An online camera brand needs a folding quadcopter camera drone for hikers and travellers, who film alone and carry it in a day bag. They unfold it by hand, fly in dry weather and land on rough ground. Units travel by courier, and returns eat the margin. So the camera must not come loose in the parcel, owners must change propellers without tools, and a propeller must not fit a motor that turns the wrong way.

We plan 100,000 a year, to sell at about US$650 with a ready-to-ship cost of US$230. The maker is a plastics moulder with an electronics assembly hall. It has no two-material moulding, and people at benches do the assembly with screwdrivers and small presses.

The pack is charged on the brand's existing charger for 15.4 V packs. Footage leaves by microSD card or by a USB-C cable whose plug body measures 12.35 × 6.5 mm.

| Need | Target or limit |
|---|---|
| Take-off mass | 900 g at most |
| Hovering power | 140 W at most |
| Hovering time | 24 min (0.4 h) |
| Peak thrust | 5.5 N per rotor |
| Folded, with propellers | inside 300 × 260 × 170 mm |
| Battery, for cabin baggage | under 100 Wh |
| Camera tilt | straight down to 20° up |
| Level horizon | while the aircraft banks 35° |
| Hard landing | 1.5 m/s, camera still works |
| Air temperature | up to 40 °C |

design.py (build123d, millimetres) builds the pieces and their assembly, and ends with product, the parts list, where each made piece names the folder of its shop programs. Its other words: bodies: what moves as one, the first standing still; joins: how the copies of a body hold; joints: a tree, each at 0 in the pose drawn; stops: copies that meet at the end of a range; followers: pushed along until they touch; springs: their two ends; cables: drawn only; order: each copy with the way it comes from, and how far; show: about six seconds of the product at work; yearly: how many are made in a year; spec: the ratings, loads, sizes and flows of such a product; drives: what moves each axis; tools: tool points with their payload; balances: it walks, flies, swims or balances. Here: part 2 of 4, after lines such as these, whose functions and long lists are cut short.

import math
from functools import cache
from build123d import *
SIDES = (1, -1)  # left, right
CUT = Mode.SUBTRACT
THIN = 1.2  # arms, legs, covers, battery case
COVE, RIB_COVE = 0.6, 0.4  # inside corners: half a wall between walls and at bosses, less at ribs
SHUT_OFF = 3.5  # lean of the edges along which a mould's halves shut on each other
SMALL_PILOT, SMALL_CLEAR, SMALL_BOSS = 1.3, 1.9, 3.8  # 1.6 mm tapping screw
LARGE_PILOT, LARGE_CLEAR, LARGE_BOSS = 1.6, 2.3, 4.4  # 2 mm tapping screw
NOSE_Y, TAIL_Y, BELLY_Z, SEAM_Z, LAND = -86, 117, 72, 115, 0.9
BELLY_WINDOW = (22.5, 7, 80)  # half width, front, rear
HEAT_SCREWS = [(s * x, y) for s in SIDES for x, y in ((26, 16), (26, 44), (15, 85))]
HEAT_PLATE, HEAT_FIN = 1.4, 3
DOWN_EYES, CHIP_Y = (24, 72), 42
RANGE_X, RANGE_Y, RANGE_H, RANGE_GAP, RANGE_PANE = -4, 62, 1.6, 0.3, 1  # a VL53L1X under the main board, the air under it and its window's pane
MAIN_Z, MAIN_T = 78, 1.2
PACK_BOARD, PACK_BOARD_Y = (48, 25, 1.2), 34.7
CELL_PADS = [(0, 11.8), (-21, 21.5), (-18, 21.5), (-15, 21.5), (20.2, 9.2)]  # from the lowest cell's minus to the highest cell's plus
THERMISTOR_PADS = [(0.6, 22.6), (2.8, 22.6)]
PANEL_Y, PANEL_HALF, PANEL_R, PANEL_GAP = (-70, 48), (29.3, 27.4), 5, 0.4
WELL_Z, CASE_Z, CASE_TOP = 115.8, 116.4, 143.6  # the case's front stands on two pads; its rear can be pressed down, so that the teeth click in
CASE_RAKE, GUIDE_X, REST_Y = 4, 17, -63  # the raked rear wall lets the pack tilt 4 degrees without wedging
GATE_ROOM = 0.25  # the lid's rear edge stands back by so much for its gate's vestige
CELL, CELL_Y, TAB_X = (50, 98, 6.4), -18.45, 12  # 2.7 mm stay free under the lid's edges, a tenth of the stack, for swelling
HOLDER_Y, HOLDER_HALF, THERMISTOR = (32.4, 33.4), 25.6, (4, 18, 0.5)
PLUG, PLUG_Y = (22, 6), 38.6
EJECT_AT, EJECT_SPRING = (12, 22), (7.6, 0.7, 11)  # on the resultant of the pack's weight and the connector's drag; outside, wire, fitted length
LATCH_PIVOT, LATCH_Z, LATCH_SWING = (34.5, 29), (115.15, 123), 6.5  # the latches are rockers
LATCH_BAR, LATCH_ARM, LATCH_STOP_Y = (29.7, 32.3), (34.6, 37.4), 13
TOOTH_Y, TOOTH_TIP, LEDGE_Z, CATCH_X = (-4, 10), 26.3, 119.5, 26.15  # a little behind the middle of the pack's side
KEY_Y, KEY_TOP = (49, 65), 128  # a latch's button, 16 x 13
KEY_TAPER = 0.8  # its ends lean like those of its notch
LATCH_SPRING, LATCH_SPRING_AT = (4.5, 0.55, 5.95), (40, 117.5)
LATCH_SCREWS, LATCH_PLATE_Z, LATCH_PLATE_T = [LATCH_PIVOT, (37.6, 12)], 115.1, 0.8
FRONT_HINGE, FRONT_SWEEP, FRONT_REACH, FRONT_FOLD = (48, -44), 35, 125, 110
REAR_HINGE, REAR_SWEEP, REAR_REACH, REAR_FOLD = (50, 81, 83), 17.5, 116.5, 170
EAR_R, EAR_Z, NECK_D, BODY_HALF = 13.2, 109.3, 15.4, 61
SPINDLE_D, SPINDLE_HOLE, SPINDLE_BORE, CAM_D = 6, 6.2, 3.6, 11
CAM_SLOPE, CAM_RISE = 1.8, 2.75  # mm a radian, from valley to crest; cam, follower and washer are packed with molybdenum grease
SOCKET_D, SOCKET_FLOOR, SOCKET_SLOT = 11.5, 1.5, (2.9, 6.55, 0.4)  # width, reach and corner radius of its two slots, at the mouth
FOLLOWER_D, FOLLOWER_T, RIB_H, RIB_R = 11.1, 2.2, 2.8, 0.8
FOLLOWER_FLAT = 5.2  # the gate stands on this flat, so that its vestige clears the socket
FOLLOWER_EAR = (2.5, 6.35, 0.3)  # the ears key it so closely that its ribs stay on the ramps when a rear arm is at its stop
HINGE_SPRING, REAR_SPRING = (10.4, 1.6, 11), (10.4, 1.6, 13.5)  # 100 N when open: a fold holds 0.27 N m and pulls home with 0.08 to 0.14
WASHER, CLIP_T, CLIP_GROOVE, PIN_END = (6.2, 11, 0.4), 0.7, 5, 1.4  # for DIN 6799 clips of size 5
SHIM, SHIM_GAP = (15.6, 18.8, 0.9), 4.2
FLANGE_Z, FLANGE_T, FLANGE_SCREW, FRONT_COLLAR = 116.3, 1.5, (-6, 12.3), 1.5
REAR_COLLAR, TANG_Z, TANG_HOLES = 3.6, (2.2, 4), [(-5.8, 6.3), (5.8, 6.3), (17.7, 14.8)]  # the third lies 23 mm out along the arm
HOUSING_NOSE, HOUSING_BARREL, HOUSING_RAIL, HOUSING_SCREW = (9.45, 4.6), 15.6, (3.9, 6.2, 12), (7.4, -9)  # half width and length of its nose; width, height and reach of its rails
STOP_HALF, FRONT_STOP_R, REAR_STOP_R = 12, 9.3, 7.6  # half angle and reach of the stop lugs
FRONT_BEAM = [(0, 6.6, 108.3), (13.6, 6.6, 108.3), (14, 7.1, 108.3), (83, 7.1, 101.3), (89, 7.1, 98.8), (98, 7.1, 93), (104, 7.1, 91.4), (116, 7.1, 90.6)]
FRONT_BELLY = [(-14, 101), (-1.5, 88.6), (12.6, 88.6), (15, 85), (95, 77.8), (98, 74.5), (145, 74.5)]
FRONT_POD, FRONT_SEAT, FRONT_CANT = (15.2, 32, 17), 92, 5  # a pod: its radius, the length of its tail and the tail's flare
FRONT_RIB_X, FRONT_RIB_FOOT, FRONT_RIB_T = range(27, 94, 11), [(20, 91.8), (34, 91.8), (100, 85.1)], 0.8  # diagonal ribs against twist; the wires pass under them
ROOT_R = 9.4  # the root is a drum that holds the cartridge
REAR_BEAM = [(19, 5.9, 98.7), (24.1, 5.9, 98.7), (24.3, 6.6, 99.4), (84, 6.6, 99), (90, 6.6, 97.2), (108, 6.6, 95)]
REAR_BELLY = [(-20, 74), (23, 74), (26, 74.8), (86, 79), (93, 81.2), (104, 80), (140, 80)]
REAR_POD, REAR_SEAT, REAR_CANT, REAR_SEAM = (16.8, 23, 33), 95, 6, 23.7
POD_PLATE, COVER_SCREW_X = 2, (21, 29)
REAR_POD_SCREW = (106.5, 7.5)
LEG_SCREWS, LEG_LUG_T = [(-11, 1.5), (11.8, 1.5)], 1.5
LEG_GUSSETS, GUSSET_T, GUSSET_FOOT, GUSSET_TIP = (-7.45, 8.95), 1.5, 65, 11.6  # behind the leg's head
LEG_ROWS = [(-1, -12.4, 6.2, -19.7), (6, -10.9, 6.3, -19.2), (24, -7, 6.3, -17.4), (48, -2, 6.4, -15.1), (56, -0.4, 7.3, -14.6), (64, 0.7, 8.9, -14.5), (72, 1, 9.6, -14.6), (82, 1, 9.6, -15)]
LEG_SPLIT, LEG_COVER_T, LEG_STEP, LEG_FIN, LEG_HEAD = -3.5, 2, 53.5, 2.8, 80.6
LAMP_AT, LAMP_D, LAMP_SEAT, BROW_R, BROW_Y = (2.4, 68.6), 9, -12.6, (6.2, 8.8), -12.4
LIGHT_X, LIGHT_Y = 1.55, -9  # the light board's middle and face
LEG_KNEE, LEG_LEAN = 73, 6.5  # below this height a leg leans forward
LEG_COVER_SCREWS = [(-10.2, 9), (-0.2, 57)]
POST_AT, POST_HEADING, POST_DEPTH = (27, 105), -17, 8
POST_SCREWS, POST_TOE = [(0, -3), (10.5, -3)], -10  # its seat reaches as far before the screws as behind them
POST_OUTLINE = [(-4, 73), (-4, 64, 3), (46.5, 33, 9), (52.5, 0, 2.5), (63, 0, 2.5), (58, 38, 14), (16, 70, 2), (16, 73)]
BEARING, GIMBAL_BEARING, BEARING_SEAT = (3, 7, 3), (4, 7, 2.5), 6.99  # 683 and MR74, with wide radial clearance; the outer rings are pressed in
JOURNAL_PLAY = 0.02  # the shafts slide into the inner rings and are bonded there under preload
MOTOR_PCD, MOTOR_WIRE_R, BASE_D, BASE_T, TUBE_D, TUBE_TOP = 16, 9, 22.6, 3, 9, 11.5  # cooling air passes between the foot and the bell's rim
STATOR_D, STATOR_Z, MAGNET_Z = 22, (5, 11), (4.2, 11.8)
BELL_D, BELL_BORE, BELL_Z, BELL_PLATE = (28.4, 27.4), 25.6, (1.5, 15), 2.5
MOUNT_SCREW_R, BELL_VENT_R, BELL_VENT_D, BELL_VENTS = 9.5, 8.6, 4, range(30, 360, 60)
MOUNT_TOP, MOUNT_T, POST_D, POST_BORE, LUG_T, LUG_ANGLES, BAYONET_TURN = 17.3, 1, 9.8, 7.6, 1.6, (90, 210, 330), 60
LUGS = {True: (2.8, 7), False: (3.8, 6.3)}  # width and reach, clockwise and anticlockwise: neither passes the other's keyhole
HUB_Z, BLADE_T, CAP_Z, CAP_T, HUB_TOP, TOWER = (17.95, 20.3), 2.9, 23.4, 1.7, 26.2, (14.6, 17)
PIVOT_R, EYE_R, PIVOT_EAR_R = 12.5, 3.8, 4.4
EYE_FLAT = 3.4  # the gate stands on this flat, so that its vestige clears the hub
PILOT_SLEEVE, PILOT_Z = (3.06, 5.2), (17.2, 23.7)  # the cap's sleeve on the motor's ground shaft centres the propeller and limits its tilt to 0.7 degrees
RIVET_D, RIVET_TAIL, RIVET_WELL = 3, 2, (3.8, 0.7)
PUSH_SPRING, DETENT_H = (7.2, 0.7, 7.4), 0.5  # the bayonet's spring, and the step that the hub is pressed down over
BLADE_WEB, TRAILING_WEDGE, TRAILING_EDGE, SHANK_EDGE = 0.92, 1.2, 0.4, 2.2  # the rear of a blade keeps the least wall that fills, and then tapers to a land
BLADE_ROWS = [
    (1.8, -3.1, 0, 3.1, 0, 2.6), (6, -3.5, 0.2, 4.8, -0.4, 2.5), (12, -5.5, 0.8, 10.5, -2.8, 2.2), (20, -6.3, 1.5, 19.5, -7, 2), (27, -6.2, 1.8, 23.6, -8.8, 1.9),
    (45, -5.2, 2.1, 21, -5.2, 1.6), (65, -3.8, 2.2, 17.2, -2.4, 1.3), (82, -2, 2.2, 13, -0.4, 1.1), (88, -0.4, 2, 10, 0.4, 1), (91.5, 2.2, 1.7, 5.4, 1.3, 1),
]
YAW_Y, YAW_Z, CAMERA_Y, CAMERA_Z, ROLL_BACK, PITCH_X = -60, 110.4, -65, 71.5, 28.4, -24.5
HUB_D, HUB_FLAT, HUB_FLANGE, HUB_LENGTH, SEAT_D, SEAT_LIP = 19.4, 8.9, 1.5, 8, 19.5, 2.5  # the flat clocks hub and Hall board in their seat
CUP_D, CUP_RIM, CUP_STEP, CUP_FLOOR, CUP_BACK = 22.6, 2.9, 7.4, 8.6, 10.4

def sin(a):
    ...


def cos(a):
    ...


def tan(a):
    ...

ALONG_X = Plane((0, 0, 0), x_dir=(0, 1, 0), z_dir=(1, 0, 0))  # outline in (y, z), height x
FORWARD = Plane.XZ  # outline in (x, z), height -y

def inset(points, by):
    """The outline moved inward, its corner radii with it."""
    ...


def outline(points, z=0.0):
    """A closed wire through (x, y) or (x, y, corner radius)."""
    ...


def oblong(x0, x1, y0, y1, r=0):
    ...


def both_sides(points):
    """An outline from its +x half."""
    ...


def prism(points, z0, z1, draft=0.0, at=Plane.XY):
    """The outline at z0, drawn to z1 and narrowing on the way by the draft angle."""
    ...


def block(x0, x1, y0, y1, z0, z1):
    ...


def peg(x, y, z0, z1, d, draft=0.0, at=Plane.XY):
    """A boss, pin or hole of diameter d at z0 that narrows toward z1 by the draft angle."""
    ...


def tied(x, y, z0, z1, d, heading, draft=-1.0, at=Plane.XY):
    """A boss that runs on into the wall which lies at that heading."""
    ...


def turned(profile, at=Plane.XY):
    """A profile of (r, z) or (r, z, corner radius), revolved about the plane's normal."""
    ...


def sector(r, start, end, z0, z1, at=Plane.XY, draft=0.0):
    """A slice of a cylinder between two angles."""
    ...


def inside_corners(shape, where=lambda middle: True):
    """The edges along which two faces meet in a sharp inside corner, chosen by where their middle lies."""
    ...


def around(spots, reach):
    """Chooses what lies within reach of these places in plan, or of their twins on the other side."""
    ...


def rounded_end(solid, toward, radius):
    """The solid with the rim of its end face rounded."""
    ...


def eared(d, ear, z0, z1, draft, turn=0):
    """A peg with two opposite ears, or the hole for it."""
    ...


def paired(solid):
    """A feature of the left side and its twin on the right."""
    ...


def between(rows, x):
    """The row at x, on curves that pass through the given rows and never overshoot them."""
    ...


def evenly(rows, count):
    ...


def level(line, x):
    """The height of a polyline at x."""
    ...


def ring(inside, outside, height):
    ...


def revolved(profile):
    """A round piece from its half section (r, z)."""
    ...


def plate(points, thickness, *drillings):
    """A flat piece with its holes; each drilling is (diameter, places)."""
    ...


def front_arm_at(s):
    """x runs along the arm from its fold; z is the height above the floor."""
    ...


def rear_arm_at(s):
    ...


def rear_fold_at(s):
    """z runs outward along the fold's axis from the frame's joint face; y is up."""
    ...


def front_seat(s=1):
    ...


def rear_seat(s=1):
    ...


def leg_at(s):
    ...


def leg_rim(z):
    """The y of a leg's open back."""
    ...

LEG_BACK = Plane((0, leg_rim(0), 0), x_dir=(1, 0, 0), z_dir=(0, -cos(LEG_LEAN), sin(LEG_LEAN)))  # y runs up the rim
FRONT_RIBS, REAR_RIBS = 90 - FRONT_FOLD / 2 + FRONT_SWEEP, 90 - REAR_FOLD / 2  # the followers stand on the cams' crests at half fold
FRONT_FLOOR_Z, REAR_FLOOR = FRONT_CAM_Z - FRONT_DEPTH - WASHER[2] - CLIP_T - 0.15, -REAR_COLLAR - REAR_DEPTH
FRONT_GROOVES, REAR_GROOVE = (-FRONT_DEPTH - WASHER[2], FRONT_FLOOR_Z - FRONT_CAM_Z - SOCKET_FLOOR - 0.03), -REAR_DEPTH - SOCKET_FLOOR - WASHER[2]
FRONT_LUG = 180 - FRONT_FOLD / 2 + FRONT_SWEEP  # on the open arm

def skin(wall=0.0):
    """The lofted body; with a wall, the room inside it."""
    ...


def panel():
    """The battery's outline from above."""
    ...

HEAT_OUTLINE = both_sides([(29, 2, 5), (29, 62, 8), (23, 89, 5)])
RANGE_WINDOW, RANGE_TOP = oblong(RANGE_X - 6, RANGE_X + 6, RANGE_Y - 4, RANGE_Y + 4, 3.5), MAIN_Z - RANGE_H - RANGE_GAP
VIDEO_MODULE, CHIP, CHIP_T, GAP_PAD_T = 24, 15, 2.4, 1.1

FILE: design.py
def make_heat_plate():
    """The belly plate: fins outside, a pad for the video module and openings for the downward sensors."""
    low = BELLY_Z - HEAT_PLATE
    with BuildPart() as part:
        add(prism(HEAT_OUTLINE, BELLY_Z, low, 3))
        fins = [(x, 8, 78) for x in (-21, -16.5, -12, 12, 16.5, 21)] + [(x, 31, 54) for x in (-7.2, -2.4, 2.4, 7.2)]
        add([prism(oblong(x - 0.9, x + 0.9, y0, y1, 0.8), low + 0.1, low - HEAT_FIN, 4) for x, y0, y1 in fins])
        add([peg(0, y, low + 0.1, low - 2, 11, 20) for y in DOWN_EYES])
        add(prism(oblong(-CHIP / 2 - 0.5, CHIP / 2 + 0.5, CHIP_Y - CHIP / 2 - 0.5, CHIP_Y + CHIP / 2 + 0.5, 1), BELLY_Z, MAIN_Z - CHIP_T - GAP_PAD_T, 4))
        half, front, rear = BELLY_WINDOW
        add([prism(oblong(s * (half - 1.8), s * (half - 0.2), front + 6, rear - 6, 0.7), BELLY_Z, BELLY_Z + 1.4, 4) for s in SIDES])
        add([peg(0, y, BELLY_Z + 1, low - 3, 6.5, -3) for y in DOWN_EYES], mode=CUT)
        add(prism(RANGE_WINDOW, BELLY_Z + 1, low - 1, -2), mode=CUT)
        add([peg(x, y, BELLY_Z + 1, low - 1, 2, -2) for x, y in HEAT_SCREWS], mode=CUT)
    return part.part


def range_well():
    """The hollow under the range window's pane."""
    return rounded_end(prism(inset(RANGE_WINDOW, THIN), BELLY_Z - HEAT_PLATE - 0.5, RANGE_TOP - RANGE_PANE, 1), (0, 0, 1), RIB_COVE)


def make_range_window():
    """A hat whose thin pane stands close under the range sensor, so that the pane's own echo misses the receiver."""
    with BuildPart() as part:
        add(prism(inset(RANGE_WINDOW, -1.5), BELLY_Z, BELLY_Z + 1, 2))
        add(prism(inset(RANGE_WINDOW, 0.03), BELLY_Z, BELLY_Z - HEAT_PLATE, 1))
        add(rounded_end(prism(RANGE_WINDOW, BELLY_Z, RANGE_TOP, 1), (0, 0, 1), RIB_COVE + RANGE_PANE))
        fillet(inside_corners(part.part, lambda p: p.Z > BELLY_Z + 0.5), RIB_COVE)
        add(range_well(), mode=CUT)
    return part.part


def make_power_button():
    """A silicone key over the switch on the satellite board."""
    return revolved([(0, 0), (1.6, 0), (1.6, 3.5), (4.2, 3.5), (4.2, 4.5), (3, 4.5), (3, 10.6, 0.8), (0, 10.6)])


def post_body(wall=0.0):
    return prism(inset(POST_OUTLINE, wall), -POST_DEPTH / 2 - bool(wall), POST_DEPTH / 2 - wall, 1, FORWARD)


def post_head(by=0.0):
    """The solid end that takes the screws."""
    return prism(inset(oblong(-10, 14, BELLY_Z - 7, 80), by), 5, -6, 1, FORWARD)


def post_head_core():
    return prism(oblong(3.2, 7.3, BELLY_Z - 8, BELLY_Z - 1.6, 0.6), -5, 2.4, 1, FORWARD)


@cache
def make_rear_post_left():
    """A cranked strut, smooth in front and ribbed behind."""
    with BuildPart() as part:
        add(post_body() & block(-10, 70, -10, 10, -1, BELLY_Z))
        fillet([e for e in part.faces().sort_by(Axis.Y)[0].edges() if e.center().Z < 69], 1.5)
        pocket = (post_body(1.6) - post_head()) & block(-10, 70, -10, 10, 0, BELLY_Z - 4.5)
        ribs = [prism([(x - 0.55 - 9, z - 11), (x + 0.55 - 9, z - 11), (x + 0.55 + 9, z + 11), (x - 0.55 + 9, z + 11)], -6, 5, -0.5, FORWARD) for x, z in ((24, 55), (38, 45), (51, 33))]
        add(pocket.cut(*ribs), mode=CUT)
        fillet(inside_corners(part.part, lambda p: p.Y > 0), COVE)
        fillet(inside_corners(part.part), RIB_COVE)
        wedge = prism([(0, BELLY_Z), (POST_TOE, BELLY_Z), (POST_TOE, BELLY_Z - 2), (POST_TOE / 2 - 0.4, BELLY_Z - 6.6), (0, BELLY_Z - 7)], -10, 20, at=ALONG_X)
        add([prism(oblong(x - 2.2, x + 2.2, 60, 80), 2.5, 1 - POST_TOE, 1, FORWARD) & wedge for x, _ in POST_SCREWS])
        add(post_head_core(), mode=CUT)
        add([peg(x, y, BELLY_Z + 1, BELLY_Z - 5.6, LARGE_PILOT) for x, y in POST_SCREWS], mode=CUT)
    return part.part


def make_rear_post_right():
    return mirror(make_rear_post_left(), about=Plane.XZ)


# ---------------------------------------------------------------- Battery and latches
def case_body(wall=0.0):
    rear = PANEL_Y[1] - wall - 0.1
    rake = [(-80, 110), (rear - (CASE_TOP - 110) * tan(CASE_RAKE), 110), (rear + (150 - CASE_TOP) * tan(CASE_RAKE), 150), (-80, 150)]
    tub = prism(inset(panel(), wall + 0.05), CASE_TOP + bool(wall), CASE_Z + wall, 1) & prism(rake, -40, 40, at=ALONG_X)
    return rounded_end(tub, (0, 0, -1), COVE + THIN - wall)


def catch():
    """The pocket for the left latch's tooth."""
    return prism(oblong(TOOTH_Y[0] - 1.2, TOOTH_Y[1] + 0.6, LEDGE_Z, LATCH_Z[1] + 0.8, 0.3), CATCH_X, 30, -0.5, ALONG_X)


def make_battery_case():
    """The tub for the cells, with a pocket in each side for the latches, two guide ribs and a window for the connector."""
    with BuildPart() as part:
        add(case_body() - case_body(THIN))
        add(prism(inset(panel(), THIN - 0.3), CASE_TOP, CASE_TOP - 1, 35), mode=CUT)  # leads the lid's spigot in
        add(paired(prism(oblong(CATCH_X - 1, 27.2, TOOTH_Y[0] - 2.3, TOOTH_Y[1] + 1.7), CASE_Z, LATCH_Z[1] + 1.9, 0.5) & case_body(THIN / 2)))
        fillet(inside_corners(part.part, lambda p: abs(p.X) > CATCH_X and CELL_FLOOR + COVE < p.Z < CASE_TOP - 2), RIB_COVE)
        add(paired(catch()), mode=CUT)
        add(paired(prism(oblong(GUIDE_X - 1, GUIDE_X + 1, PANEL_Y[0] - 0.2, PANEL_Y[0] + 1.1), CASE_TOP, CASE_Z + THIN + COVE + 0.2, 1)))
        add(prism(oblong(-PLUG[0] / 2 + 1, PLUG[0] / 2 - 1, PLUG_Y - 2, PLUG_Y + 2, 0.5), CASE_Z - 1, CASE_Z + 2), mode=CUT)
        guides = [oblong(22.5, 26.3, y, y + 1) for y in (PACK_BOARD_Y - 1.25, PACK_BOARD_Y + PACK_BOARD[2] + 0.25)]
        add([g for points in guides for g in paired(prism(points, CASE_Z + 9, CASE_Z + 0.6, -0.5))])
    return part.part


CELL_FLOOR, CELL_END = CASE_Z + THIN, CELL_Y + CELL[1] / 2


def make_tab_holder():
    """Stands between the cells' tabs and the pack board's pins."""
    (front, back), (low, *taps, high) = HOLDER_Y, CELL_PADS
    lanes = [(-16.1, -16.1, 0.6, 18.1), (-16.1, -6, 7.4, 7.4), (-16.1, -6, 18.1, 18.1), (-6, -6, 7.4, 13), (6, 6, 0.6, 12.8), (6, 16, 12.8, 12.8)]
    ways = [(low, 2.7), (high, 2.7), (taps[1], 4.8), ([sum(v) / 2 for v in zip(*THERMISTOR_PADS)], 2.2)]
    at = FORWARD.shift_origin((0, 0, CELL_FLOOR))
    with BuildPart() as part:
        add(prism(oblong(-HOLDER_HALF, HOLDER_HALF, 0, PACK_BOARD[1], 1), -back, -front, at=at))
        add([prism(oblong(x0 - 0.5, x1 + 0.5, z0 - 0.5, z1 + 0.5), -CELL_END - 0.05, -front, -1, at) for x0, x1, z0, z1 in lanes])
        add(paired(prism(oblong(11, 12, 1, PACK_BOARD[1] - 1), 0.05 - PACK_BOARD_Y, -back, -1, at)))
        add([prism(oblong(-x - half, -x + half, z - 1.4, z + 1.4, 0.6), -back, -front, at=at) for (x, z), half in ways], mode=CUT)
    return part.part


@cache
def make_battery_lid():
    """The flush panel in the body's top."""
    with BuildPart() as part:
        add(prism([(x, min(y, PANEL_Y[1] - GATE_ROOM), r) for x, y, r in panel()], CASE_TOP, 152, 1) & skin())
        add(prism(inset(panel(), THIN + 0.2), CASE_TOP + 0.5, CASE_TOP - 1.2, 2) & block(-40, 40, -80, 50, 140, 150))
        add(prism(inset(panel(), THIN + 1.3), CASE_TOP - 2, 150, 1) & skin(THIN), mode=CUT)
        fillet(inside_corners(part.part, lambda p: p.Z > CASE_TOP + 1), COVE)
        fillet(inside_corners(part.part), RIB_COVE)
        add(paired(prism(oblong(11.5, 12.5, HOLDER_Y[0] - 0.5, PACK_BOARD_Y + 3), CELL_FLOOR + PACK_BOARD[1] + 0.05, 147.5, -1)))  # these hold the board and the tab holder down
    return part.part


LATCH_SPIGOT = 2.2


def make_latch_left():
    """A rocker: pressing its button at the body's side swings its ramped tooth out of the battery's side."""
    (low, high), (bar_in, bar_out), (arm_in, arm_out), (x, y), (spring_y, spring_z) = LATCH_Z, LATCH_BAR, LATCH_ARM, LATCH_PIVOT, LATCH_SPRING_AT
    outer = [(bar_out, TOOTH_Y[0], 0.5), (bar_out + 0.7, y - 8, 6), (x + 1, y - 2.5), (arm_out, y + 1), (arm_out, 48.6, 2), (43.4, 56.6)]
    inner = [(41.9, 59.6), (arm_in, 50, 4), (arm_in, y + 2.5), (x - 2.6, y - 1), (bar_in, y - 7.5, 6), (bar_in, TOOTH_Y[0])]
    tooth = [(TOOTH_TIP, LEDGE_Z), (bar_in + 0.5, LEDGE_Z), (bar_in + 0.5, high), (TOOTH_TIP + 2, high), (TOOTH_TIP, LEDGE_Z + 0.6)]
    front, rear = KEY_Y
    key = [[(45, front, 0.3), (48.4, front, 0.8), (42.5, rear, 0.8), (39.7, rear, 0.3)], [(44.9, front + KEY_TAPER, 0.3), (46.4, front + KEY_TAPER, 0.5), (41.5, rear - KEY_TAPER, 0.5), (40.1, rear - KEY_TAPER, 0.3)]]
    tip = arm_in - LATCH_SPRING[2] + (spring_y - y) * tan(LATCH_SWING) - 0.05  # the spring's spigot meets the well at full swing
    with BuildPart() as part:
        add(prism(outer + inner, low, high, 0.5))
        add(peg(x, y, low, high, 7, 0.5))
        add(prism(tooth, -TOOTH_Y[0] - 0.1, -TOOTH_Y[1], at=FORWARD))
        add(Solid.make_loft([outline(points, z) for points, z in zip(key, (low, KEY_TOP))], ruled=True))
        add(prism(oblong(tip, arm_in + 0.5, spring_y - LATCH_SPIGOT / 2, spring_y + LATCH_SPIGOT / 2), spring_z - LATCH_SPIGOT / 2, spring_z + LATCH_SPIGOT / 2))
        add(peg(x, y, low - 1, high + 1, SMALL_BOSS + 0.25, -0.5), mode=CUT)
    return part.part


def make_latch_right():
    return mirror(make_latch_left(), about=Plane.YZ)


LATCH_PLATE = [(29.9, -3, 1), (35, -3, 1), (40.2, 9, 3), (40.2, 15, 3), (38, 22, 3), (38, 45, 1), (29.9, 45, 1)]


def make_latch_plate():
    """A latch's floor."""
    return plate(LATCH_PLATE, LATCH_PLATE_T, (SMALL_CLEAR, LATCH_SCREWS))


def coil(outside, wire, length):
    return ring(outside - 2 * wire, outside, length)


def make_latch_spring():
    """4 to 6 N at the button."""
    return coil(*LATCH_SPRING)


def make_push_spring():
    """Holds a propeller against its three lugs with 15 N."""
    return coil(*PUSH_SPRING)


def make_eject_spring():
    """The two give 23 N, and still 14 N where the blades come free, against 3 N of battery and some 9 N of connector; the pack rises 13 mm."""
    return coil(*EJECT_SPRING)


# ---------------------------------------------------------------- Arms and legs
def beam(rows, wall=0.0):
    """An arm's beam: flat sides with draft and rounded top edges, open toward the floor."""
    sections = []
    for x, half, top in rows:
        half, top, low, edge = half - wall, top - wall * 1.1, 68 - wall, max(1.7 - wall, 0.3)
        foot = half + (top - low) * tan(0.7)
        sections.append(outline([(-foot, low), (foot, low), (half, top, edge), (-half, top, edge)], x).transform_shape(ALONG_X.reverse_transform))
    return Solid.make_loft(sections, ruled=True)


def pod(seat, reach, radius, tail, flare, wall=0.0):
    """The drop-shaped motor pod, topped by the canted seat."""
    half = radius / cos(flare) - tail * tan(flare)
    plan = [(reach - tail, -half), *((reach + radius, k * radius * tan(45 + flare / 2), radius) for k in (-1, 1)), (reach - tail, half)]
    above = peg(0, 0, -POD_PLATE * bool(wall), 30, 120, 0, Plane(seat))
    body = prism(inset(plan, wall - 0.3), 68 - wall, 104, 0.7) - above
    return rounded_end(body, (0, 0, 1), COVE) if wall == THIN else body


def above_belly(line, by):
    """All that lies above an arm's underside, moved up by so much."""
    return prism(inset([*line, (line[-1][0], 130), (line[0][0], 130)], by), -40, 40, at=FORWARD)


def motor_holes(seat):
    """Three M2 on a 16 mm circle, the wire hole and room for the shaft's clip."""
    spots = [(MOTOR_PCD / 2, a, 2.5) for a in (0, 120, 240)] + [(MOTOR_WIRE_R, 180, 3.6), (0, 0, 7.6)]
    places = [((seat * Pos(r * cos(a), r * sin(a), -POD_PLATE / 2)).position, d) for r, a, d in spots]
    return [peg(p.X, p.Y, p.Z - 2, p.Z + 2, d) for p, d in places]


def beam_top(rows, x):
    return level([(r[0], r[2]) for r in rows], x)


def cover_screw_z(rows, x):
    """Where the head of the screw in an arm's top bears."""
    return beam_top(rows, x) - 1.6


def cover_screw_cup(rows, x):
    z = cover_screw_z(rows, x)
    return peg(x, 0, z - 1.6, z + 0.9, 5.4, -1), peg(x, 0, z, z + 3, 3.3, -1).fuse(peg(x, 0, z - 2, z + 0.5, SMALL_CLEAR))


def arm_cover(body, rows, belly, x, lips):
    """The plate under an arm, with a tall boss for its screw and lips that locate it between the arm's walls."""
    top = cover_screw_z(rows, x) - 1.6
    lip = (beam(rows, THIN + 0.1) - beam(rows, THIN + 1)) & block(*lips, -10, 10, 60, 95)
    inner = [(feature & above_belly(belly, THIN / 2)) for feature in (lip - above_belly(belly, THIN + 1.4), peg(x, 0, top, 70, SMALL_BOSS - 0.3, -0.5))]
    return ((body & above_belly(belly, 0)) - above_belly(belly, THIN)).fuse(*inner) - peg(x, 0, top + 1, top - 5.2, SMALL_PILOT)


SOCKET_WALL = 8
LEG_IN_ARM = Plane(front_arm_at(1).inverse() * leg_at(1))


@cache
def front_arm_body(wall=0.0):
    top = FRONT_FLOOR_Z - SOCKET_FLOOR if wall else FRONT_BEAM[0][2]
    rows = [(3, *FRONT_BEAM[0][1:]), (14.6, *FRONT_BEAM[0][1:]), (16, FRONT_BEAM[2][1], beam_top(FRONT_BEAM, 16)), *FRONT_BEAM[3:]] if wall else FRONT_BEAM
    root = peg(0, 0, top, 68 - wall, 2 * (ROOT_R - wall), -1)
    return (beam(rows, wall) - peg(0, 0, 110, 90, 2 * SOCKET_WALL, 1) if wall else beam(rows)).fuse(root, pod(front_seat(), FRONT_REACH, *FRONT_POD, wall))


def leg_head(gap=0.0):
    """The arched top of a leg, seen from the front."""
    _, centre, half, _ = LEG_ROWS[-1]
    return inset([(centre - half, 70), (centre + half, 70), (centre + half, LEG_HEAD, 6), (centre - half, LEG_HEAD, 6)], -gap)


def leg_notch():
    return prism(leg_head(0.15), -LEG_SPLIT - 0.15, 20, at=FORWARD).transform_shape(LEG_IN_ARM.reverse_transform)


def front_socket():
    return eared(SOCKET_D, SOCKET_SLOT, FLANGE_Z + 0.5, FRONT_FLOOR_Z, 0.5, FRONT_RIBS)


def front_ribs():
    """A zigzag from wall to wall under the beam's roof; the pockets between its ribs are rounded all round."""
    half, foot = FRONT_BEAM[2][1] - THIN + FRONT_RIB_T / 2, FRONT_RIB_FOOT
    room = beam([(20, FRONT_BEAM[2][1], beam_top(FRONT_BEAM, 20)), *FRONT_BEAM[3:]], THIN / 2) & prism([*foot, (foot[-1][0], 115), (foot[0][0], 115)], -10, 10, at=FORWARD)
    ends = [(x, half * SIDES[k % 2], COVE + FRONT_RIB_T) for k, x in enumerate(FRONT_RIB_X)]
    roof = prism([*((x, top - THIN - 0.2, 15 * (FRONT_RIB_X[0] < x < FRONT_RIB_X[-1])) for x, _, top in FRONT_BEAM[2:]), (FRONT_BEAM[-1][0], 60), (FRONT_BEAM[2][0], 60)], -10, 10, at=FORWARD)
    pockets = [prism(inset(corner, FRONT_RIB_T / 2), 84, 110, 0.5) & roof for corner in zip(ends, ends[1:], ends[2:])]
    span = inset([end[:2] for end in ends[:2] + ends[-2:]], -FRONT_RIB_T / 2)
    ribs = (prism(span, 84, 110, -0.5) & room).cut(*pockets).solid()
    return ribs.fillet(RIB_COVE, inside_corners(ribs))

@cache
def make_front_arm_left():
    cup, screw_hole = cover_screw_cup(FRONT_BEAM, COVER_SCREW_X[0])
    low = FRONT_BELLY[-1][1] + THIN
    bosses = [peg(*LEG_SCREWS[0], low, FRONT_SEAT, SMALL_BOSS - 0.3, -1, LEG_IN_ARM), tied(*LEG_SCREWS[1], low, FRONT_SEAT, SMALL_BOSS - 0.2, 7, -0.7, LEG_IN_ARM)]
    bosses += [peg(LEG_GUSSETS[0], GUSSET_TIP - 1.2, low, FRONT_SEAT, 2.4, -0.7, LEG_IN_ARM)]  # backs the inner gusset's tip; the pod's wall backs the outer
    with BuildPart() as part:
        add((front_arm_body() - front_arm_body(THIN)) & above_belly(FRONT_BELLY, THIN))
        add(peg(0, 0, FRONT_BEAM[0][2], FLANGE_Z - 0.2, NECK_D, 0.8))
        add(sector(FRONT_STOP_R, FRONT_LUG - STOP_HALF, FRONT_LUG + STOP_HALF, FRONT_BEAM[0][2], FLANGE_Z - 0.2, draft=0.5))
        add([cup, *(boss & front_arm_body(THIN / 2) for boss in bosses)])
        fillet(inside_corners(part.part, around([(COVER_SCREW_X[0], 0)], 3)), RIB_COVE)
        add(front_ribs())
        add([front_socket(), peg(0, 0, FRONT_FLOOR_Z - 3, FRONT_FLOOR_Z + 1, SPINDLE_HOLE), screw_hole, leg_notch(), *motor_holes(front_seat())], mode=CUT)
        add([peg(x, y, low - 1, low + 4.2, SMALL_PILOT, 0, LEG_IN_ARM) for x, y in LEG_SCREWS], mode=CUT)
    return part.part


def make_front_arm_right():
    return mirror(make_front_arm_left(), about=Plane.XZ)


@cache
def make_front_cover_left():
    with BuildPart() as part:
        add(arm_cover(front_arm_body(), FRONT_BEAM, FRONT_BELLY, COVER_SCREW_X[0], (28, 80)))
        add([leg_notch(), *(peg(x, y, 70, 80, SMALL_CLEAR, 0, LEG_IN_ARM) for x, y in LEG_SCREWS)], mode=CUT)
    return part.part


def make_front_cover_right():
    return mirror(make_front_cover_left(), about=Plane.XZ)


FOLD_IN_ARM = Plane(rear_arm_at(1).inverse() * rear_fold_at(1).location)
JOINT_GAP, DISC_T = SHIM[2] + 0.1, 2.6


@cache
def rear_arm_body(wall=0.0):
    """The knuckle swells forward to the slanted joint face; a groove parts it from the beam."""
    on_face = lambda u, t: tuple(FOLD_IN_ARM.from_local_coords((u, 0, t)))[:2]
    plan = [(*on_face(-11.7, JOINT_GAP), 2), (*on_face(-11.7, 11.6), 5), (11, -7.6, 9), (REAR_SEAM - 0.4, -6.9), (REAR_SEAM - 0.4, 6.9), (*on_face(12.3, JOINT_GAP), 2)]
    low, top = REAR_BELLY[0][1] - 1, REAR_BEAM[2][2]
    knuckle = prism(inset(plan, wall), low - wall, top - wall, 0.7)
    if not wall:
        knuckle = knuckle.fillet(1.2, [e for e in knuckle.faces().sort_by(Axis.Z)[-1].edges() if e.center().X < REAR_SEAM - 1])
    rows = [REAR_BEAM[0], (25.5, *REAR_BEAM[0][1:]), (27, *REAR_BEAM[2][1:]), *REAR_BEAM[3:]] if wall else REAR_BEAM
    return knuckle.fuse(beam(rows, wall), pod(rear_seat(), REAR_REACH, *REAR_POD, wall))


def spindle_notch():
    r, low = REAR_STOP_R + 0.1, -12
    half = lambda y: r / cos(SHUT_OFF) - y * tan(SHUT_OFF)
    return prism(both_sides([(half(low), low), (half(r), r, r - 0.1)]), -1, DISC_T + 0.1, at=FOLD_IN_ARM)


TANG_SCREWS = [tuple(FOLD_IN_ARM.from_local_coords((u, 0, t)))[:2] for u, t in TANG_HOLES]


@cache
def make_rear_arm_left():
    cup, screw_hole = cover_screw_cup(REAR_BEAM, COVER_SCREW_X[1])
    tang, low = REAR_HINGE[2] + TANG_Z[1], REAR_BELLY[-1][1] + THIN + 2
    with BuildPart() as part:
        add((rear_arm_body() - rear_arm_body(THIN)) & above_belly(REAR_BELLY, THIN))
        fillet(inside_corners(part.part, lambda p: abs(p.X - REAR_SEAM) < 1), RIB_COVE)  # the groove's floor
        fillet(inside_corners(part.part, lambda p: p.X < REAR_SEAM), COVE)
        add([cup, *(peg(x, y, tang, REAR_BEAM[0][2] - 0.3, LARGE_BOSS, -0.5) for x, y in TANG_SCREWS)])
        fillet(inside_corners(part.part, lambda p: p.X < REAR_SEAM / 2), RIB_COVE)
        a, b, c = (Vector(spot) for spot in TANG_SCREWS)
        ties = [(a, b), (b, c), (Vector(c.X, -5.3), Vector(c.X, 5.3)), (b, Vector(b.X + 6, 6.2))]  # ribs from boss to boss and to the walls
        add([prism(oblong(0, (end - start).length, -0.4, 0.4), tang + 0.3, REAR_BEAM[0][2] - 0.5, -0.5, Plane(start, x_dir=end - start, z_dir=(0, 0, 1))) & rear_arm_body(THIN / 2) for start, end in ties])
        add(tied(*REAR_POD_SCREW, low, 100, SMALL_BOSS - 0.2, 107, -0.7) & rear_arm_body(THIN / 2))
        add([spindle_notch(), screw_hole, *motor_holes(rear_seat()), peg(*REAR_POD_SCREW, low - 1, low + 5.2, SMALL_PILOT)], mode=CUT)
        add([peg(x, y, tang - 1, tang + 7.2, LARGE_PILOT) for x, y in TANG_SCREWS], mode=CUT)
    return part.part


def make_rear_arm_right():
    return mirror(make_rear_arm_left(), about=Plane.XZ)


def pod_screw_well():
    return peg(*REAR_POD_SCREW, REAR_BELLY[-1][1] + 1.6, REAR_BELLY[-1][1] - 1, 3.3, -1)


@cache
def make_rear_cover_left():
    low = REAR_BELLY[-1][1]
    with BuildPart() as part:
        add(arm_cover(rear_arm_body(), REAR_BEAM, REAR_BELLY, COVER_SCREW_X[1], (35, 76)))
        add(peg(*REAR_POD_SCREW, low + 0.6, low + THIN + 2, 5.6, 1))
        add([pod_screw_well(), peg(*REAR_POD_SCREW, low, low + 5, SMALL_CLEAR)], mode=CUT)
    return part.part


def make_rear_cover_right():
    return mirror(make_rear_cover_left(), about=Plane.XZ)


def behind_rim(by=0.0):
    """All that lies behind a leg's rim, moved back by so much."""
    return prism([(leg_rim(-30) + by, -30), (60, -30), (60, 120), (LEG_SPLIT + by, 120), (LEG_SPLIT + by, LEG_KNEE)], -60, 60, at=ALONG_X)


@cache
def leg_body(wall=0.0):
    """A faceted channel that leans inward and forward, with an arched head and a blunt foot."""
    sections = []
    for z, centre, half, front in evenly(LEG_ROWS, 18):
        side = [(half, leg_rim(z) + 2), (half - 0.2, front + 3.2, 2), (half - 3.3, front, 2)]
        sections.append(outline([(centre + x, *rest) for x, *rest in inset(both_sides(side), wall)], z))
    foot = LEG_ROWS[0][1]
    head = leg_head(0.05)
    ends = [(foot - 14, 5.5), (foot - 1.5, -0.11, 6), (foot + 2.5, -0.11, 6), (foot + 12, 4), (head[2][0] + 3, 66), (head[2][0], LEG_HEAD - 7), head[2], head[3], (head[3][0], LEG_HEAD - 7), (foot - 14, 66)]
    return (Solid.make_loft(sections) & prism(inset(ends, wall), -LEG_SPLIT - 0.7, 24, 0.7, FORWARD)) - behind_rim(0.5 * bool(wall))


def brow(gap=0.0):
    """The red arc over a leg's lamp."""
    (x, z), (inner, outer) = LAMP_AT, BROW_R
    at = lambda r, a: (x + r * sin(a), z + r * cos(a))
    points = [(*at(inner, -33), 0.8), (*at(inner / cos(33), 0), inner * 0.72), (*at(inner, 33), 0.8), (*at(outer, 29), 0.8), (*at(outer / cos(29), 0), outer * 0.75), (*at(outer, -29), 0.8)]
    return inset(points, -gap)


def lamp_seat():
    return turned([(0, 10), (3.4, 10), (3.4, -LAMP_SEAT), (LAMP_D / 2 + 0.04, -LAMP_SEAT), (LAMP_D / 2 + 0.1, 17), (0, 17)], FORWARD.shift_origin((LAMP_AT[0], 0, LAMP_AT[1])))


def brow_seat():
    return prism(brow(0.04), 11, 17, -1, FORWARD)


@cache
def make_leg_left():
    under = FRONT_BELLY[-1][1]
    with BuildPart() as part:
        add(leg_body() - leg_body(THIN))
        inner = [peg(x, z, -leg_rim(z) - 1, 24, SMALL_BOSS - 0.2, -0.5, FORWARD) - behind_rim() for x, z in LEG_COVER_SCREWS]
        inner += [peg(*LAMP_AT, -LAMP_SEAT - 1, 16, LAMP_D + 2, -1, FORWARD)]
        inner += [prism(oblong(x - 0.5, x + 0.5, 62.6, 74), -LIGHT_Y, 16, -1, FORWARD) for x in (LIGHT_X - 5.45, LIGHT_X + 5.45)]
        # Two gussets reach back under the pod, so that a knock on the foot doesn't bend the screws' lugs alone
        side = prism([(-17, GUSSET_FOOT), (LEG_SPLIT, GUSSET_FOOT + 0.2), (GUSSET_TIP, under - LEG_LUG_T), (GUSSET_TIP, under), (-17, under)], -20, 20, at=ALONG_X)
        gussets = [prism(oblong(x - GUSSET_T / 2, x + GUSSET_T / 2, 60, 80), -GUSSET_TIP - 1, 17, -0.5, FORWARD) & side for x in LEG_GUSSETS]
        add([feature & leg_body(THIN / 2) for feature in inner + gussets])
        add([gusset & behind_rim(-0.3) for gusset in gussets])
        for x, y in LEG_SCREWS:
            way = math.copysign(1, x)
            fork = [(-3.2, -7.5), (2.5, LEG_SPLIT - 0.4), (2.35, y + 2.2, 0.6), (1, y + 2.2), (0.93, y - 1, 0.9), (-0.93, y - 1, 0.9), (-1, y + 2.2), (-3.1, y + 2.2)]
            add(prism([(x + way * p[0], *p[1:]) for p in fork], under - LEG_LUG_T, under) - leg_body(THIN))
        add([lamp_seat(), brow_seat()], mode=CUT)
        add([peg(x, z, -leg_rim(z) - 1, -leg_rim(z) + 4.8, SMALL_PILOT, 0, FORWARD) for x, z in LEG_COVER_SCREWS], mode=CUT)
    return part.part


def make_leg_right():
    return mirror(make_leg_left(), about=Plane.YZ)


LEG_SEAT = LEG_COVER_T + 0.3  # the cover under a screw's head


def make_leg_cover_left():
    """Closes the leg from behind; it is wider below the step, where it carries the antenna."""
    edge = lambda z, k, more=0, r=0: (between(LEG_ROWS, z)[1] + k * (between(LEG_ROWS, z)[2] + more), z, r)
    top = FRONT_BELLY[-1][1] - LEG_LUG_T - 0.15
    inner, outer, neck = LEG_GUSSETS[0] + 1.2, LEG_GUSSETS[1] - 1.2, GUSSET_FOOT - 0.3
    tongue = [edge(neck, 1), (outer, neck), (outer, top), (inner, top), (inner, neck), edge(neck, -1)]
    points = [edge(2.2, -1, LEG_FIN - 0.6, 2), (LEG_ROWS[0][1], 0.1, 6), edge(2.2, 1, 0, 2), edge(50, 1, 0, 20), *tongue, edge(LEG_STEP + 1.5, -1, 0, 1.5), edge(LEG_STEP - 1.5, -1, LEG_FIN, 2)]
    with BuildPart() as part:
        add(prism([(x, z / cos(LEG_LEAN), *r) for x, z, *r in points], 0, -LEG_COVER_T, 8, LEG_BACK))
        add([peg(x, z, -leg_rim(z) - 1, -leg_rim(z) - LEG_SEAT, SMALL_BOSS, 3, FORWARD) for x, z in LEG_COVER_SCREWS])
        add([peg(x, z, -2, 24, SMALL_CLEAR, 0, FORWARD) for x, z in LEG_COVER_SCREWS], mode=CUT)
    return part.part


def make_leg_cover_right():
    return mirror(make_leg_cover_left(), about=Plane.YZ)


def make_lamp_lens():
    return revolved([(0, 2.5), (3.2, 2.2, 1.8), (3.35, 0), (LAMP_D / 2, 0), (LAMP_D / 2 - 0.05, 2.9, 1.5), (2.2, 3.9, 5), (0, 3.9)])


def make_red_lens():
    with BuildPart() as part:
        add(prism(brow(), 0, 2.9, -1))
    return part.part


# ---------------------------------------------------------------- Fold cartridges
def spindle(grooves, collar):
    """A hollow pin under a two-lobed face cam with straight ramps and narrow crests, with a groove for each clip; z = 0 at the cam's valleys."""
    end, r = grooves[-1] - CLIP_T - 0.05 - PIN_END, SPINDLE_D / 2
    spokes = [Wire.make_polygon([(k * cos(a), k * sin(a), z) for k, z in ((2.5, -CAM_SLOPE * math.radians(a)), (6.2, -CAM_SLOPE * math.radians(a)), (6.2, -4), (2.5, -4))]) for a in range(0, 91, 10)]
    ramps = paired(Solid.make_loft(spokes))
    cam = peg(0, 0, collar, -CAM_RISE, CAM_D, 0.5).cut(*ramps, *(ramp.rotate(Axis.Z, 180) for ramp in ramps))
    notches = [corner for z in grooves for corner in ((r, z + 0.05), (CLIP_GROOVE / 2, z + 0.05), (CLIP_GROOVE / 2, z - CLIP_T), (r, z - CLIP_T))]
    return cam.fuse(turned([(0, 0.5), (r, 0.5), *notches, (r, end + 0.3), (r - 0.3, end), (0, end)])), end


def spindle_bore(top, end):
    middle, r = (top + end) / 2, SPINDLE_BORE / 2
    return turned([(0, top + 0.5), (r + 0.9, top + 0.5), (r + 0.1, top - 0.4), (r, middle), (r + 0.1, end - 0.5), (0, end - 0.5)])


@cache
def make_front_spindle():
    (x, y), top = FLANGE_SCREW, FRONT_COLLAR + FLANGE_T
    pin, end = spindle(FRONT_GROOVES, FRONT_COLLAR)
    half = [(8.9, 3.2, 4), (1.2, 8.9), (x + 1, y + 3.6, 2.2), (x - 2.6, y + 1.4, 2.2)]
    flange = [*half, *((p[0], -p[1], *p[2:]) for p in reversed(half))]
    with BuildPart() as part:
        add(pin)
        add(prism(flange, FRONT_COLLAR, top, 1))
        add([spindle_bore(top, end), *(peg(x, k * y, 0, 5, LARGE_CLEAR) for k in SIDES)], mode=CUT)
    return part.part


@cache
def make_rear_spindle_left():
    """Its tang reaches out along the arm, so that three screws share the thrust's moment."""
    top, (_, (u, t), (far_u, far_t)) = REAR_COLLAR + DISC_T, TANG_HOLES
    pin, end = spindle([REAR_GROOVE], REAR_COLLAR + 0.1)
    finger = [(far_u + 3.6, REAR_COLLAR + far_t - 0.5, 2.2), (far_u + 0.3, REAR_COLLAR + far_t + 3.1, 2.2), (2, REAR_COLLAR + t + 2.4, 3)]
    tang = [(5.5, top - 0.3), (u + 2.5, top + 1.4), *finger, (-u - 2.5, REAR_COLLAR + t + 2.4, 2.2), (-u - 2.5, top + 1.4, 1.5), (-5.5, top - 0.3)]
    with BuildPart() as part:
        add(pin)
        add(peg(0, 0, REAR_COLLAR + 0.05, top, 2 * REAR_STOP_R, 0.5))
        add(sector(REAR_STOP_R - 0.1, 90 - STOP_HALF, 90 + STOP_HALF, REAR_COLLAR + 0.1, 0.3, draft=0.5))
        add(spindle_bore(top, end), mode=CUT)
        add(prism(tang, -TANG_Z[0], -TANG_Z[1], at=FORWARD))
        add([peg(u, REAR_COLLAR + t, 0, -6, LARGE_CLEAR, 0, FORWARD) for u, t in TANG_HOLES], mode=CUT)
    return part.part


def make_rear_spindle_right():
    return mirror(make_rear_spindle_left(), about=Plane.YZ)


def housing_pilots():
    return paired(peg(*HOUSING_SCREW, HOUSING_NOSE[0] + 2, HOUSING_NOSE[0] - 5.2, LARGE_PILOT, 0, FORWARD))


@cache
def make_hinge_housing_left():
    """A rear cartridge's case, with the track of the spindle's stop lug; it slides into the frame on two rails, which take screws from below. z = 0 at the joint face."""
    (half, nose), (u, t), end = HOUSING_NOSE, HOUSING_SCREW, REAR_FLOOR - SOCKET_FLOOR
    width, height, reach = HOUSING_RAIL
    with BuildPart() as part:
        add(prism([(-half, -half), (half, -half), (half - 0.1, half, half - 0.2), (-half + 0.1, half, half - 0.2)], -nose, 0, 1))
        add(peg(0, 0, -nose, end, HOUSING_BARREL, 1))
        add(prism(oblong(0.2 - SHIM_GAP / 2, SHIM_GAP / 2 - 0.2, 0.2 - half, -SHIM[0] / 2 - 0.2, 0.3), 0, SHIM[2] - 0.2, 2))  # keys the shim
        add(paired(prism(oblong(u - width / 2, u + width / 2, -half, height - half), -nose, -reach, 0.5)))
        add(eared(SOCKET_D + 0.05, SOCKET_SLOT, 0.5, REAR_FLOOR, 0.5, REAR_RIBS), mode=CUT)
        add([peg(0, 0, REAR_FLOOR + 1, end - 1, SPINDLE_HOLE), sector(REAR_STOP_R + 0.2, 90 - REAR_FOLD - STOP_HALF, 90 + STOP_HALF, -REAR_COLLAR, 1, draft=-0.5)], mode=CUT)
        add(housing_pilots(), mode=CUT)
    return part.part


def make_hinge_housing_right():
    return mirror(make_hinge_housing_left(), about=Plane.YZ)


def make_cam_follower():
    """Slides in the socket, with its ears in the slots; its two ribs ride on the cam. z = 0 is the spring's seat."""
    top = FOLLOWER_T + RIB_H
    with BuildPart() as part:
        add(eared(FOLLOWER_D, FOLLOWER_EAR, 0, FOLLOWER_T, 0.5) & prism(oblong(-FOLLOWER_D, FOLLOWER_D, -FOLLOWER_D, FOLLOWER_FLAT), 0, FOLLOWER_T, 0.5))
        rib = [(-1.25, FOLLOWER_T - 0.1), (1.25, FOLLOWER_T - 0.1), (0.69, top, RIB_R - 0.02), (-0.69, top, RIB_R - 0.02)]
        add(prism(rib, -6, 6, at=ALONG_X) & peg(0, 0, 0, 6, FOLLOWER_D - 0.3, 1))
        add(peg(0, 0, -0.5, 6, SPINDLE_HOLE, -0.5), mode=CUT)
    return part.part


def make_hinge_spring():
    return coil(*HINGE_SPRING)


def make_rear_hinge_spring():
    return coil(*REAR_SPRING)


def make_hinge_shim():
    """Open toward +x, where a front arm's stop lug or a rear housing's nub keys it."""
    with BuildPart() as part:
        add(ring(*SHIM))
        with Locations((SHIM[1] / 2, 0)):
            Box(SHIM[1] / 2, SHIM_GAP, 2 * SHIM[2], mode=CUT)
    return part.part


def make_thrust_washer():
    return ring(*WASHER)


# ---------------------------------------------------------------- Rotors
BASE_HOLES = [(MOTOR_PCD / 2 * cos(a), MOTOR_PCD / 2 * sin(a)) for a in (0, 120, 240)]
BASE_WIRE_D, STATOR_SHOULDER, BEARING_LAND = 3.2, 10.4, 6
BELL_FIT, SHAFT_Z, SHAFT_GROOVE = 2.98, (-2.6, 22.9), (2.3, 0.65)
SPACER_T = BELL_Z[1] - BELL_PLATE - TUBE_TOP


def bearing_bore(length, width=BEARING[2]):
    """Half section (r, z) of two bearings' seats and the land between them, from the top down."""
    seat, land = BEARING_SEAT / 2, BEARING_LAND / 2
    return [(seat + 0.3, length), (seat, length - 0.3), (seat, length - width), (land, length - width), (land, width), (seat, width), (seat, 0.3), (seat + 0.3, 0)]


def stator_post(flange_d, flange, shoulder, length):
    """Half section (r, z) of a flange, the stator's shoulder and the tube that it sits on, from the bottom up."""
    r, step, tube = flange_d / 2, STATOR_SHOULDER / 2, TUBE_D / 2
    return [(r, 0), (r, flange - 0.3), (r - 0.3, flange), (step, flange), (step, shoulder), (tube, shoulder), (tube, length - 0.3), (tube - 0.3, length)]


def make_motor_base():
    """Foot with three M2 on a 16 mm circle, and the tube for two 683 bearings and the stator."""
    with BuildPart() as part:
        add(revolved(bearing_bore(TUBE_TOP) + stator_post(BASE_D, BASE_T, STATOR_Z[0], TUBE_TOP)))
        with Locations(*BASE_HOLES):
            Cylinder(1, 2 * BASE_T, mode=CUT)
        with Locations((-MOTOR_WIRE_R, 0)):
            Cylinder(BASE_WIRE_D / 2, 2 * BASE_T, mode=CUT)
    return part.part


def make_motor_bell():
    (low, top), bore = BELL_Z, BELL_BORE / 2
    under = top - BELL_PLATE
    outside = [(bore, low), (BELL_D[0] / 2, low), (BELL_D[1] / 2, top - 0.4), (BELL_D[1] / 2 - 0.4, top), (BELL_FIT / 2, top)]
    inside = [(BELL_FIT / 2, under), (bore, under)]
    with BuildPart() as part:
        add(revolved(outside + inside))
        with Locations(*((BELL_VENT_R * cos(a), BELL_VENT_R * sin(a), top) for a in BELL_VENTS)):
            Hole(BELL_VENT_D / 2, BELL_PLATE)
        with Locations(*((k * MOUNT_SCREW_R, 0, top) for k in SIDES)):
            Hole(0.8, BELL_PLATE)
    return part.part


def make_motor_shaft():
    """Pressed into the bell from above, to a gauge."""
    (low, top), r, (groove, width), step = SHAFT_Z, BEARING[0] / 2, SHAFT_GROOVE, BELL_Z[1] - BELL_PLATE
    journal = r - JOURNAL_PLAY / 2
    notch = [(journal, -SPACER_T - width), (groove / 2, -SPACER_T - width), (groove / 2, -SPACER_T), (journal, -SPACER_T)]
    return revolved([(0, low), (r - 0.2, low), (journal, low + 0.2), *notch, (journal, step), (r, step), (r, top - 0.3), (r - 0.3, top), (0, top)])


BELL_SPACER = (3.1, 4.3, SPACER_T)


def make_bell_spacer():
    """One under the bell and one over the clip, so that each bears on an inner ring alone."""
    return ring(*BELL_SPACER)


def mount_windows():
    """Under the bayonet's lugs, so that the mould's steel reaches them; they also uncover three of the bell's vents."""
    return [prism(oblong(POST_BORE / 2 + 0.4, BELL_VENT_R + 2, -2.2, 2.2, 1.2), HUB_Z[1], BELL_Z[1] - 1, -SHUT_OFF, Plane(Rot(0, 0, a))) for a in LUG_ANGLES]


def lug_star(width, reach, z0, z1, turn=0, draft=0.0):
    """The bayonet's three lugs, or the slots that pass them."""
    return [prism(oblong(POST_BORE / 2 + 0.4, reach + 1, -width / 2, width / 2), z0, z1, draft, Plane(Rot(0, 0, a + turn))) & peg(0, 0, z0, z1, 2 * reach, draft) for a in LUG_ANGLES]


def propeller_mount(clockwise):
    """Piloted on the shaft and screwed on the bell: a rimmed disc and a hollow post with three bayonet lugs, which seat the hub level."""
    low, top, floor = BELL_Z[1], HUB_Z[1] + LUG_T, BELL_Z[1] + MOUNT_T
    pilot = BEARING[0] / 2 + 0.02
    with BuildPart() as part:
        add(turned([(4, low), (13.2, low), (13.2, low + 0.8), (12.7, MOUNT_TOP), (11.5, MOUNT_TOP), (11.4, floor), (4, floor)]))
        add(mount_windows(), mode=CUT)
        add(turned([(pilot + 0.3, low), (POST_D / 2, low), (POST_D / 2, top - 0.3), (POST_D / 2 - 0.3, top), (POST_BORE / 2 + 0.06, top), (POST_BORE / 2, floor), (pilot, floor), (pilot, low + 0.3)]))
        add(lug_star(*LUGS[clockwise], HUB_Z[1], top, 0, 1))
        with Locations(*((BELL_VENT_R * cos(a), BELL_VENT_R * sin(a), floor) for a in BELL_VENTS if a not in LUG_ANGLES)):
            Hole(BELL_VENT_D / 2, MOUNT_T)
        with Locations(*((k * MOUNT_SCREW_R, 0, floor) for k in SIDES)):
            Hole(0.9, MOUNT_T)
    return part.part


def make_propeller_mount_clockwise():
    return propeller_mount(True)


def make_propeller_mount_anticlockwise():
    return propeller_mount(False)


def hub_plate(d, z0, z1):
    """A disc with an ear at each blade pivot; the ears' holes are drilled, so that no weld line crosses them."""
    return peg(0, 0, z0, z1, d, 1).fuse(prism(oblong(-PIVOT_R - PIVOT_EAR_R, PIVOT_R + PIVOT_EAR_R, -PIVOT_EAR_R, PIVOT_EAR_R, PIVOT_EAR_R - 0.05), z0, z1, 1))


def rivet_wells():
    return [peg(k * PIVOT_R, 0, HUB_Z[0] - 1, HUB_Z[0] + RIVET_WELL[1], RIVET_WELL[0]) for k in SIDES]


def propeller_hub(clockwise):
    """The mount's lugs come up through the keyhole and drive against three blocks; a square step behind each holds it when the motor brakes."""
    (low, floor), (width, reach), (inner, outer), way = HUB_Z, LUGS[clockwise], TOWER, 1 if clockwise else -1
    edge = width / 2
    detent = [(way * (edge + 0.25), floor - 0.1), (way * (edge + 0.25), floor + DETENT_H), (way * (edge + 0.9), floor + DETENT_H), (way * (edge + 1.9), floor - 0.1)]
    with BuildPart() as part:
        add(hub_plate(22, low, floor))
        add(turned([(inner / 2, floor), (outer / 2, floor), (outer / 2 - 0.05, CAP_Z), (inner / 2 + 0.05, CAP_Z)]))
        for a in LUG_ANGLES:
            add(prism(oblong(3, inner / 2 + 0.1, -way * edge, -way * (edge + 1.6)), floor, floor + LUG_T, at=Plane(Rot(0, 0, a))))
            add(prism(detent, 3, inner / 2 + 0.1, at=Plane(Rot(0, 0, a) * ALONG_X.location)))
        add([peg(0, 0, low - 1, CAP_Z, POST_D + 0.4), *lug_star(width + 0.4, reach + 0.2, low - 1, CAP_Z, BAYONET_TURN)], mode=CUT)
        with Locations(*((k * PIVOT_R, 0, floor) for k in SIDES)):
            Hole(RIVET_TAIL / 2 + 0.05, floor - low)
        add(rivet_wells(), mode=CUT)
    return part.part


def make_hub_clockwise():
    return propeller_hub(True)


def make_hub_anticlockwise():
    return propeller_hub(False)


def make_hub_cap():
    """A raised ring round a sunken disc, and under it the sleeve that slides on the motor's shaft."""
    top, spigot, (bore, sleeve), (mouth, end) = CAP_Z + CAP_T, TOWER[0] / 2, PILOT_SLEEVE, PILOT_Z
    with BuildPart() as part:
        add(hub_plate(23, CAP_Z, top))
        add(turned([(7.6, top - 0.1), (10.2, top - 0.1), (9.9, HUB_TOP, 0.8), (7.9, HUB_TOP, 0.6)]))
        add(turned([(0, top - 0.1), (6.6, top - 0.1), (6.4, top + 0.4, 0.4), (0, top + 0.4)]))
        add(turned([(spigot - 1.05, CAP_Z + 0.1), (spigot, CAP_Z + 0.1), (spigot - 0.05, CAP_Z - 0.5), (spigot - 1, CAP_Z - 0.5)]))
        add(peg(0, 0, CAP_Z + 0.1, mouth, sleeve, 0.7))
        add(turned([(0, mouth), (bore / 2 + 0.3, mouth), (bore / 2, mouth + 0.3), (bore / 2, end), (0, end)]), mode=CUT)
        with Locations(*((k * PIVOT_R, 0, top) for k in SIDES)):
            Hole(RIVET_D / 2 + 0.05, CAP_T)
    return part.part


def camber(row, count=9):
    """Points along a blade section's middle line, with the thickness at each: a round nose, a NACA four-digit body, and a wedge down to the trailing land."""
    x, lead_y, lead_z, trail_y, trail_z, thick = row
    chord, shank = trail_y - lead_y, SHANK_EDGE * (1 - (x - 1.8) / 14)
    web, arch, line = max(BLADE_WEB, shank), 0.05 * max(chord - 8, 0), []
    point = lambda t: Vector(x, lead_y + chord * t, lead_z + (trail_z - lead_z) * t + 4 * arch * t * (1 - t))
    for t in (1 - cos(90 * k / (count - 1)) for k in range(count)):
        naca = 2.969 * t**0.5 - 1.26 * t - 3.516 * t**2 + 2.843 * t**3 - 1.036 * t**4
        line.append((point(t * (1 - TRAILING_WEDGE / chord)), web + (thick - web) * naca if t else 0))
    return [*line, (point(1), max(TRAILING_EDGE, shank - 0.3))]


@cache
def make_blade_clockwise():
    """z = 0 in the middle of the eye; the round leading edge is toward -y."""
    sections = []
    for row in evenly(BLADE_ROWS, 30):
        (*upper, upper_end), (*lower, lower_end) = ([p + Vector(0, 0, k * t / 2) for p, t in camber(row)] for k in SIDES)
        around, tail = upper[::-1] + lower[1:], [lower[-1], lower_end, upper_end, upper[-1]]
        sections.append(Wire([Edge.make_spline(around, parameters=list(range(len(around)))), *(Edge.make_line(a, b) for a, b in zip(tail, tail[1:]))]))
    with BuildPart() as part:
        add(Solid.make_loft(sections))
        Cylinder(EYE_R, BLADE_T)
        split(bisect_by=Plane.YZ.offset(-EYE_FLAT))
        Hole(RIVET_D / 2 + 0.1)
    return part.part


def make_blade_anticlockwise():
    return mirror(make_blade_clockwise(), about=Plane.XZ)


RIVET_HEAD, RIVET_SET = (4.4, 0.9), (3.2, 0.6)


def rivet_profile(tail):
    top = CAP_Z + CAP_T
    return [(0, top + RIVET_HEAD[1]), (RIVET_HEAD[0] / 2, top + RIVET_HEAD[1], 0.5), (RIVET_HEAD[0] / 2, top), (RIVET_D / 2, top), (RIVET_D / 2, HUB_Z[1]), (RIVET_TAIL / 2, HUB_Z[1]), *tail]


def make_blade_rivet():
    """A shoulder rivet, drawn as set."""
    under, (d, height) = HUB_Z[0] + RIVET_WELL[1], RIVET_SET
    return revolved(rivet_profile([(RIVET_TAIL / 2, under), (d / 2, under), (d / 2, under - height), (0, under - height)]))


# ---------------------------------------------------------------- Gimbal
CAMERA_AT = Pos(0, CAMERA_Y, CAMERA_Z)
YAW = Plane((0, YAW_Y, YAW_Z), x_dir=(1, 0, 0), z_dir=(0, 0, -1))
ROLL = Plane((0, ROLL_BACK, 0), x_dir=(1, 0, 0), z_dir=(0, -1, 0))  # this and PITCH: from the camera's centre
PITCH = Plane((PITCH_X, 0, 0), x_dir=(0, 1, 0), z_dir=(1, 0, 0))
ROLL_ON_ARM = Plane(CAMERA_AT * ROLL.location)
ROLL_RING, ROLL_LIFT = 2.2, 0.7  # behind the roll motor's flange; its cap and wires stand so much further back, clear of the sensor magnet
SHAFT_HOLE, GIMBAL_STATOR = 4.02, (16, 3.2, 6.7)


def rotor_room(at):
    """The inside of a rotor cup: a seat for the magnet ring and a nose that bears on the inner ring."""
    r = SEAT_D / 2
    return turned([(0, CUP_RIM - 0.3), (r + 0.3, CUP_RIM - 0.3), (r + 0.05, CUP_RIM + 0.3), (r - 0.02, CUP_STEP), (8.6, CUP_STEP), (8.4, CUP_FLOOR), (2.95, CUP_FLOOR), (2.6, HUB_LENGTH), (0, HUB_LENGTH)], at)


def past_flat(gap, z0, z1, at=Plane.XY):
    """All that lies beyond a gimbal hub's flat."""
    return prism(oblong(-HUB_D, HUB_D, -HUB_D, -HUB_FLAT - gap), z0, z1, at=at)
